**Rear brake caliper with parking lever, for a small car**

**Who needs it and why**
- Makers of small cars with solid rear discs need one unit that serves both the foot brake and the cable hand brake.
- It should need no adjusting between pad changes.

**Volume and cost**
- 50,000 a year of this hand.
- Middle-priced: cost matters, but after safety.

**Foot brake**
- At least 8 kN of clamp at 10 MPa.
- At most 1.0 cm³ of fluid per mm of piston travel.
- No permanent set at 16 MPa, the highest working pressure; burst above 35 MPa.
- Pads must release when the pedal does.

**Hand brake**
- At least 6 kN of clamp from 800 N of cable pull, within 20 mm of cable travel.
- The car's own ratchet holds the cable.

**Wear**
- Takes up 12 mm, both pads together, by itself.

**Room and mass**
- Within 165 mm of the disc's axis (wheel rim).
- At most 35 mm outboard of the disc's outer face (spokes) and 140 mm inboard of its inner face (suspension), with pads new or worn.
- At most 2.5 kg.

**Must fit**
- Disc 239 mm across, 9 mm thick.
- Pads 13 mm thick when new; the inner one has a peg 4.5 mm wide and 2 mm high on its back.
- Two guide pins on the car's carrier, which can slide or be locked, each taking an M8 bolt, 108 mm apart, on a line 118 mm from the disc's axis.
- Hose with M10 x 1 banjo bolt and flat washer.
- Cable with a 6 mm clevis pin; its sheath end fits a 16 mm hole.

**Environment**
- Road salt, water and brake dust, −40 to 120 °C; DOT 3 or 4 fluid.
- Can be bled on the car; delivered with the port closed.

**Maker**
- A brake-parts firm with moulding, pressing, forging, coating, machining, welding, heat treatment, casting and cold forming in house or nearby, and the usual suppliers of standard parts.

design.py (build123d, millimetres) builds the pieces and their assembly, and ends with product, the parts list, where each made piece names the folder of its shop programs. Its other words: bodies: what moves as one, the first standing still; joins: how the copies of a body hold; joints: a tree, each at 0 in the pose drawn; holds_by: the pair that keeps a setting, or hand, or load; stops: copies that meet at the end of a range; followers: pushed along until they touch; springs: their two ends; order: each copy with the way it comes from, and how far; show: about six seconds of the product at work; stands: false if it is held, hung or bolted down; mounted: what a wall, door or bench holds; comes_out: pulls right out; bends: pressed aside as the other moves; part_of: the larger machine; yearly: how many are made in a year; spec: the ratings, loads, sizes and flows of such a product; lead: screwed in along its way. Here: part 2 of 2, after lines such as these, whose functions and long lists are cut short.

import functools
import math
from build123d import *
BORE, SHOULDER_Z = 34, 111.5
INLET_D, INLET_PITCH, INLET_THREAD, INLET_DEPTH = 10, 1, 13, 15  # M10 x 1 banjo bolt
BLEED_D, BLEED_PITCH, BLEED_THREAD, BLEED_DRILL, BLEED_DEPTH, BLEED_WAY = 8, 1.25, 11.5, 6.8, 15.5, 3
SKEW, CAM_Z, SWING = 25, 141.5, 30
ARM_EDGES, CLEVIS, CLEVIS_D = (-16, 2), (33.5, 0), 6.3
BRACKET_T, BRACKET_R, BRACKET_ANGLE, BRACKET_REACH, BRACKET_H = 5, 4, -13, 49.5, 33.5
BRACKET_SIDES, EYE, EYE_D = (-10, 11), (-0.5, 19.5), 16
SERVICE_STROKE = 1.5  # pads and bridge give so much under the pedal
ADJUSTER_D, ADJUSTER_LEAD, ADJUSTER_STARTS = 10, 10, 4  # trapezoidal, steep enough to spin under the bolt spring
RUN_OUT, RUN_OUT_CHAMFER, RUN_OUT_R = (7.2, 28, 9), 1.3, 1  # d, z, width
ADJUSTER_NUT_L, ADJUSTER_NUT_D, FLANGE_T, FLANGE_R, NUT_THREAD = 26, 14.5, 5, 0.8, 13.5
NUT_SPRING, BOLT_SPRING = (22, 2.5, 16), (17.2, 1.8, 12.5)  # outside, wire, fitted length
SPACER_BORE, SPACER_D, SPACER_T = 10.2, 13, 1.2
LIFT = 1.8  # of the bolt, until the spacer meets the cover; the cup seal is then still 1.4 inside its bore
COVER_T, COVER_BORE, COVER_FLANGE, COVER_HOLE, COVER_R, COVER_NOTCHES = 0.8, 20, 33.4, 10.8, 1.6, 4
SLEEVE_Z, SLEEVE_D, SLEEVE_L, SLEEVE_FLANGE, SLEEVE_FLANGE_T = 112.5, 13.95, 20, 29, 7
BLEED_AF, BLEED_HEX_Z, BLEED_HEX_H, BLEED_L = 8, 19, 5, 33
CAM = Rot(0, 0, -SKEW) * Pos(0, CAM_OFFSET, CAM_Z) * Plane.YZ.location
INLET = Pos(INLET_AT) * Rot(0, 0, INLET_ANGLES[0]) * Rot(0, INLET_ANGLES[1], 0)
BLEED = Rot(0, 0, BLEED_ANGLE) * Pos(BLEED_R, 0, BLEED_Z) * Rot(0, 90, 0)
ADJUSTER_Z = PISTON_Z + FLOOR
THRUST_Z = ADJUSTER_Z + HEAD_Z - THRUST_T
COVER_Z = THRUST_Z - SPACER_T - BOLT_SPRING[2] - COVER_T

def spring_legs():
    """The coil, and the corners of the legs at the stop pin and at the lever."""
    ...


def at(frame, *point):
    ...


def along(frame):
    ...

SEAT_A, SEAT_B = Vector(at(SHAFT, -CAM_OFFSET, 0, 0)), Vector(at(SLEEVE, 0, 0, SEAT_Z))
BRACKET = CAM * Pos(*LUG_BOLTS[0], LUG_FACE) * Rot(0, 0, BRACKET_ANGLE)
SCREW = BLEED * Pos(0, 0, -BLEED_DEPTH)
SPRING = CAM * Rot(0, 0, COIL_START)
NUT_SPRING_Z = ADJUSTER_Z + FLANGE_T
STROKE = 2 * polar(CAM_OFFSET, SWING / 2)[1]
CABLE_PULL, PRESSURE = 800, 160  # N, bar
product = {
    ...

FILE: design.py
    "joins": [
        *[[copy, "Body-1", "press"] for copy in ("Bush-1", "Bush-2", "Stop pin-1", "Cam boot-1", "Shipping plug-1")],
        ["Key pin-1", "Sleeve piston-1", "press"],
        ["Large circlip-1", "Body-1", "snap"],
        ["Small circlip-1", "Piston-1", "snap"],
        ["Bleed cap-1", "Bleed screw-1", "snap"],
    ],

    "joints": [
        {"name": "park", "type": "hinge", "on": "body", "moves": "lever", "at": at(CAM, 0, 0, 0), "axis": along(CAM), "range": [0, SWING]},
        {"name": "stroke", "type": "slide", "on": "body", "moves": "sleeve", "at": list(SEAT_B), "axis": [0, 0, -1], "range": [0, STROKE]},
        # With worn pads the piston lifts the bolt off its cone, and the bolt spring spins it out of the nut
        {"name": "lift", "type": "slide", "on": "sleeve", "moves": "race", "at": [0, 0, THRUST_Z], "axis": [0, 0, -1], "range": [0, LIFT]},
        {"name": "adjust", "type": "hinge", "on": "race", "moves": "bolt", "at": [0, 0, SLEEVE_Z], "axis": [0, 0, 1], "holds_by": ["Adjusting bolt-1", "Sleeve piston-1"]},
        # On the car the pad's peg keeps the piston from turning; for new pads it is screwed home by its slot
        {"name": "wear", "type": "screw", "on": "bolt", "moves": "nut", "at": [0, 0, ADJUSTER_Z], "axis": [0, 0, -1], "pitch": ADJUSTER_LEAD,
         "range": [0, 360 * ADJUSTER_NUT_L / ADJUSTER_LEAD], "comes_out": True, "holds_by": "load"},
        # The fluid drives the piston; above 1.2 MPa it holds the bolt on its cone, and the nut spring yields
        {"name": "service", "type": "slide", "on": "nut", "moves": "piston", "at": [0, 0, ADJUSTER_Z], "axis": [0, 0, -1], "range": [0, SERVICE_STROKE], "holds_by": "load"},
        {"name": "bleed", "type": "screw", "on": "body", "moves": "bleeder", "at": at(BLEED, 0, 0, 0), "axis": along(BLEED), "pitch": BLEED_PITCH, "range": [0, 360 * BLEED_THREAD / BLEED_PITCH], "comes_out": True},
    ],
    "followers": [{"joint": "stroke", "between": ["Strut-1", "Cam shaft-1"], "toward": -1}],
    "stops": [
        *[{"joint": "park", "at": end, "between": ["Lever-1", "Stop pin-1"]} for end in (0, SWING)],
        {"joint": "lift", "at": 0, "between": ["Adjusting bolt-1", "Sleeve piston-1"]},
        {"joint": "lift", "at": LIFT, "between": ["Spacer-1", "Spring cover-1"]},
        {"joint": "wear", "at": 0, "between": ["Piston-1", "Adjusting bolt-1"]},
        {"joint": "service", "at": 0, "between": ["Piston-1", "Adjusting nut-1"]},
        {"joint": "bleed", "at": 0, "between": ["Bleed screw-1", "Body-1"]},
    ],
    "bends": [["Piston boot-1", "Piston-1"]],
    "springs": [
        {"copy": "Return spring-1", "from": ["body", at(SPRING, *spring_legs()[1][0])], "to": ["lever", at(SPRING, *spring_legs()[2][-1])]},
        {"copy": "Bolt spring-1", "from": ["body", [0, 0, COVER_Z + COVER_T]], "to": ["race", [0, 0, THRUST_Z - SPACER_T]]},
        {"copy": "Nut spring-1", "from": ["nut", [0, 0, NUT_SPRING_Z]], "to": ["piston", [0, 0, NUT_SPRING_Z + NUT_SPRING[2]]]},
    ],
    "order": [
        {"put": ["Body-1"]},
        *[{"put": [copy], "from": along(CAM), "travel": 40} for copy in ("Bush-1", "Bush-2", "Cam boot-1")],
        {"group": "cam", "steps": [
            {"put": ["Cam shaft-1"]},
            *[{"put": [copy], "from": along(CAM), "travel": 30} for copy in ("Lever-1", "Spring washer-1", "Parking nut-1")]]},
        {"put": ["@cam"], "from": along(CAM), "travel": 45},
        {"put": ["Stop pin-1"], "from": along(CAM), "travel": 30},
        {"group": "sleeve", "steps": [
            {"put": ["Sleeve piston-1"]},
            *[{"put": [copy], "from": [0, 0, 1], "travel": 25} for copy in ("Key pin-1", "O-ring-1", "Strut-1")]]},
        {"put": ["@sleeve"], "from": [0, 0, -1], "travel": 150},
        {"group": "bolt", "steps": [{"put": ["Adjusting bolt-1"]}, {"put": ["Cup seal-1"], "from": [0, 0, 1], "travel": 15}]},
        *[{"put": [copy], "from": [0, 0, -1], "travel": 130}
          for copy in ("@bolt", "Thrust bearing-1", "Spacer-1", "Bolt spring-1", "Spring cover-1", "Large circlip-1", "Piston seal-1")],
        # The boot's outer bead is spread into its groove from the empty bore; its inner bead is then drawn out of the mouth and held open for the piston
        {"put": ["Piston boot-1"], "from": [0, 0, -1], "travel": 80},
        {"group": "piston", "steps": [
            {"put": ["Piston-1"]},
            *[{"put": [copy], "from": [0, 0, 1], "travel": 50} for copy in ("Adjusting nut-1", "Nut spring-1", "Spring seat washer-1", "Small circlip-1")]]},
        {"put": ["@piston"], "path": [[0, 0, -RUN_OUT[1]], [0, 0, -80]], "lead": ADJUSTER_LEAD, "at": [0, 0, ADJUSTER_Z]},
        {"put": ["Return spring-1"], "from": along(CAM), "travel": 30},
        {"put": ["Cable bracket-1"], "from": along(CAM * Rot(0, 90, 0)), "travel": 30},
        {"put": ["Bracket bolt-1", "Bracket bolt-2"], "from": along(CAM), "travel": 30},
        {"put": ["Bleed screw-1"], "from": along(BLEED), "travel": 25},
        {"put": ["Bleed cap-1"], "from": along(BLEED), "travel": 15},
        {"put": ["Shipping plug-1"], "from": along(INLET), "travel": 20},
    ],
    "show": [
        {"move": {"service": 1}, "seconds": 0.5},
        {"move": {"service": 0}, "seconds": 0.4},
        {"move": {"lift": 0.5}, "seconds": 0.2},
        {"move": {"wear": 360, "adjust": 360}, "seconds": 1.5},
        {"move": {"lift": 0}, "seconds": 0.2},
        {"move": {"park": SWING}, "seconds": 1},
        {"move": {"park": 0}, "seconds": 0.8},
        {"move": {"wear": 0}, "seconds": 1.4},
    ],

    "spec": {
        "size": [141, 115, 157],
        "grams": 2130,
        "mates": [["Body-1", "M10x1"]],
        "loads": [{"in": "Body-1", "bar": PRESSURE}, {"joint": "park", "newtons": CABLE_PULL},
                  {"on": "Cable bracket-1", "newtons": CABLE_PULL, "way": along(BRACKET * Rot(0, -90, 0)), "at": at(BRACKET, BRACKET_REACH + BRACKET_T, *EYE)}],
        "work": [{"drive": "service", "by": "fluid", "rated": round(PRESSURE / 10 * math.pi / 4 * BORE**2), "out": "service", "travel": SERVICE_STROKE, "newtons": 14000},
                 {"drive": "park", "by": "arm", "rated": CABLE_PULL * CLEVIS[0], "out": "stroke", "travel": 1.2, "newtons": 6000}],  # through the car's hand lever and cable
        # In use the hose takes the place of the shipping plug
        "flows": [{"of": "brake fluid", "bar": PRESSURE, "in": at(INLET, 0, 0, -INLET_THREAD), "out": at(SCREW, 0, 0, BLEED_L - 2),
                   "open": {"bleed": 180}, "shut": {"bleed": 0}, "bore": 0.5}],
    },
}
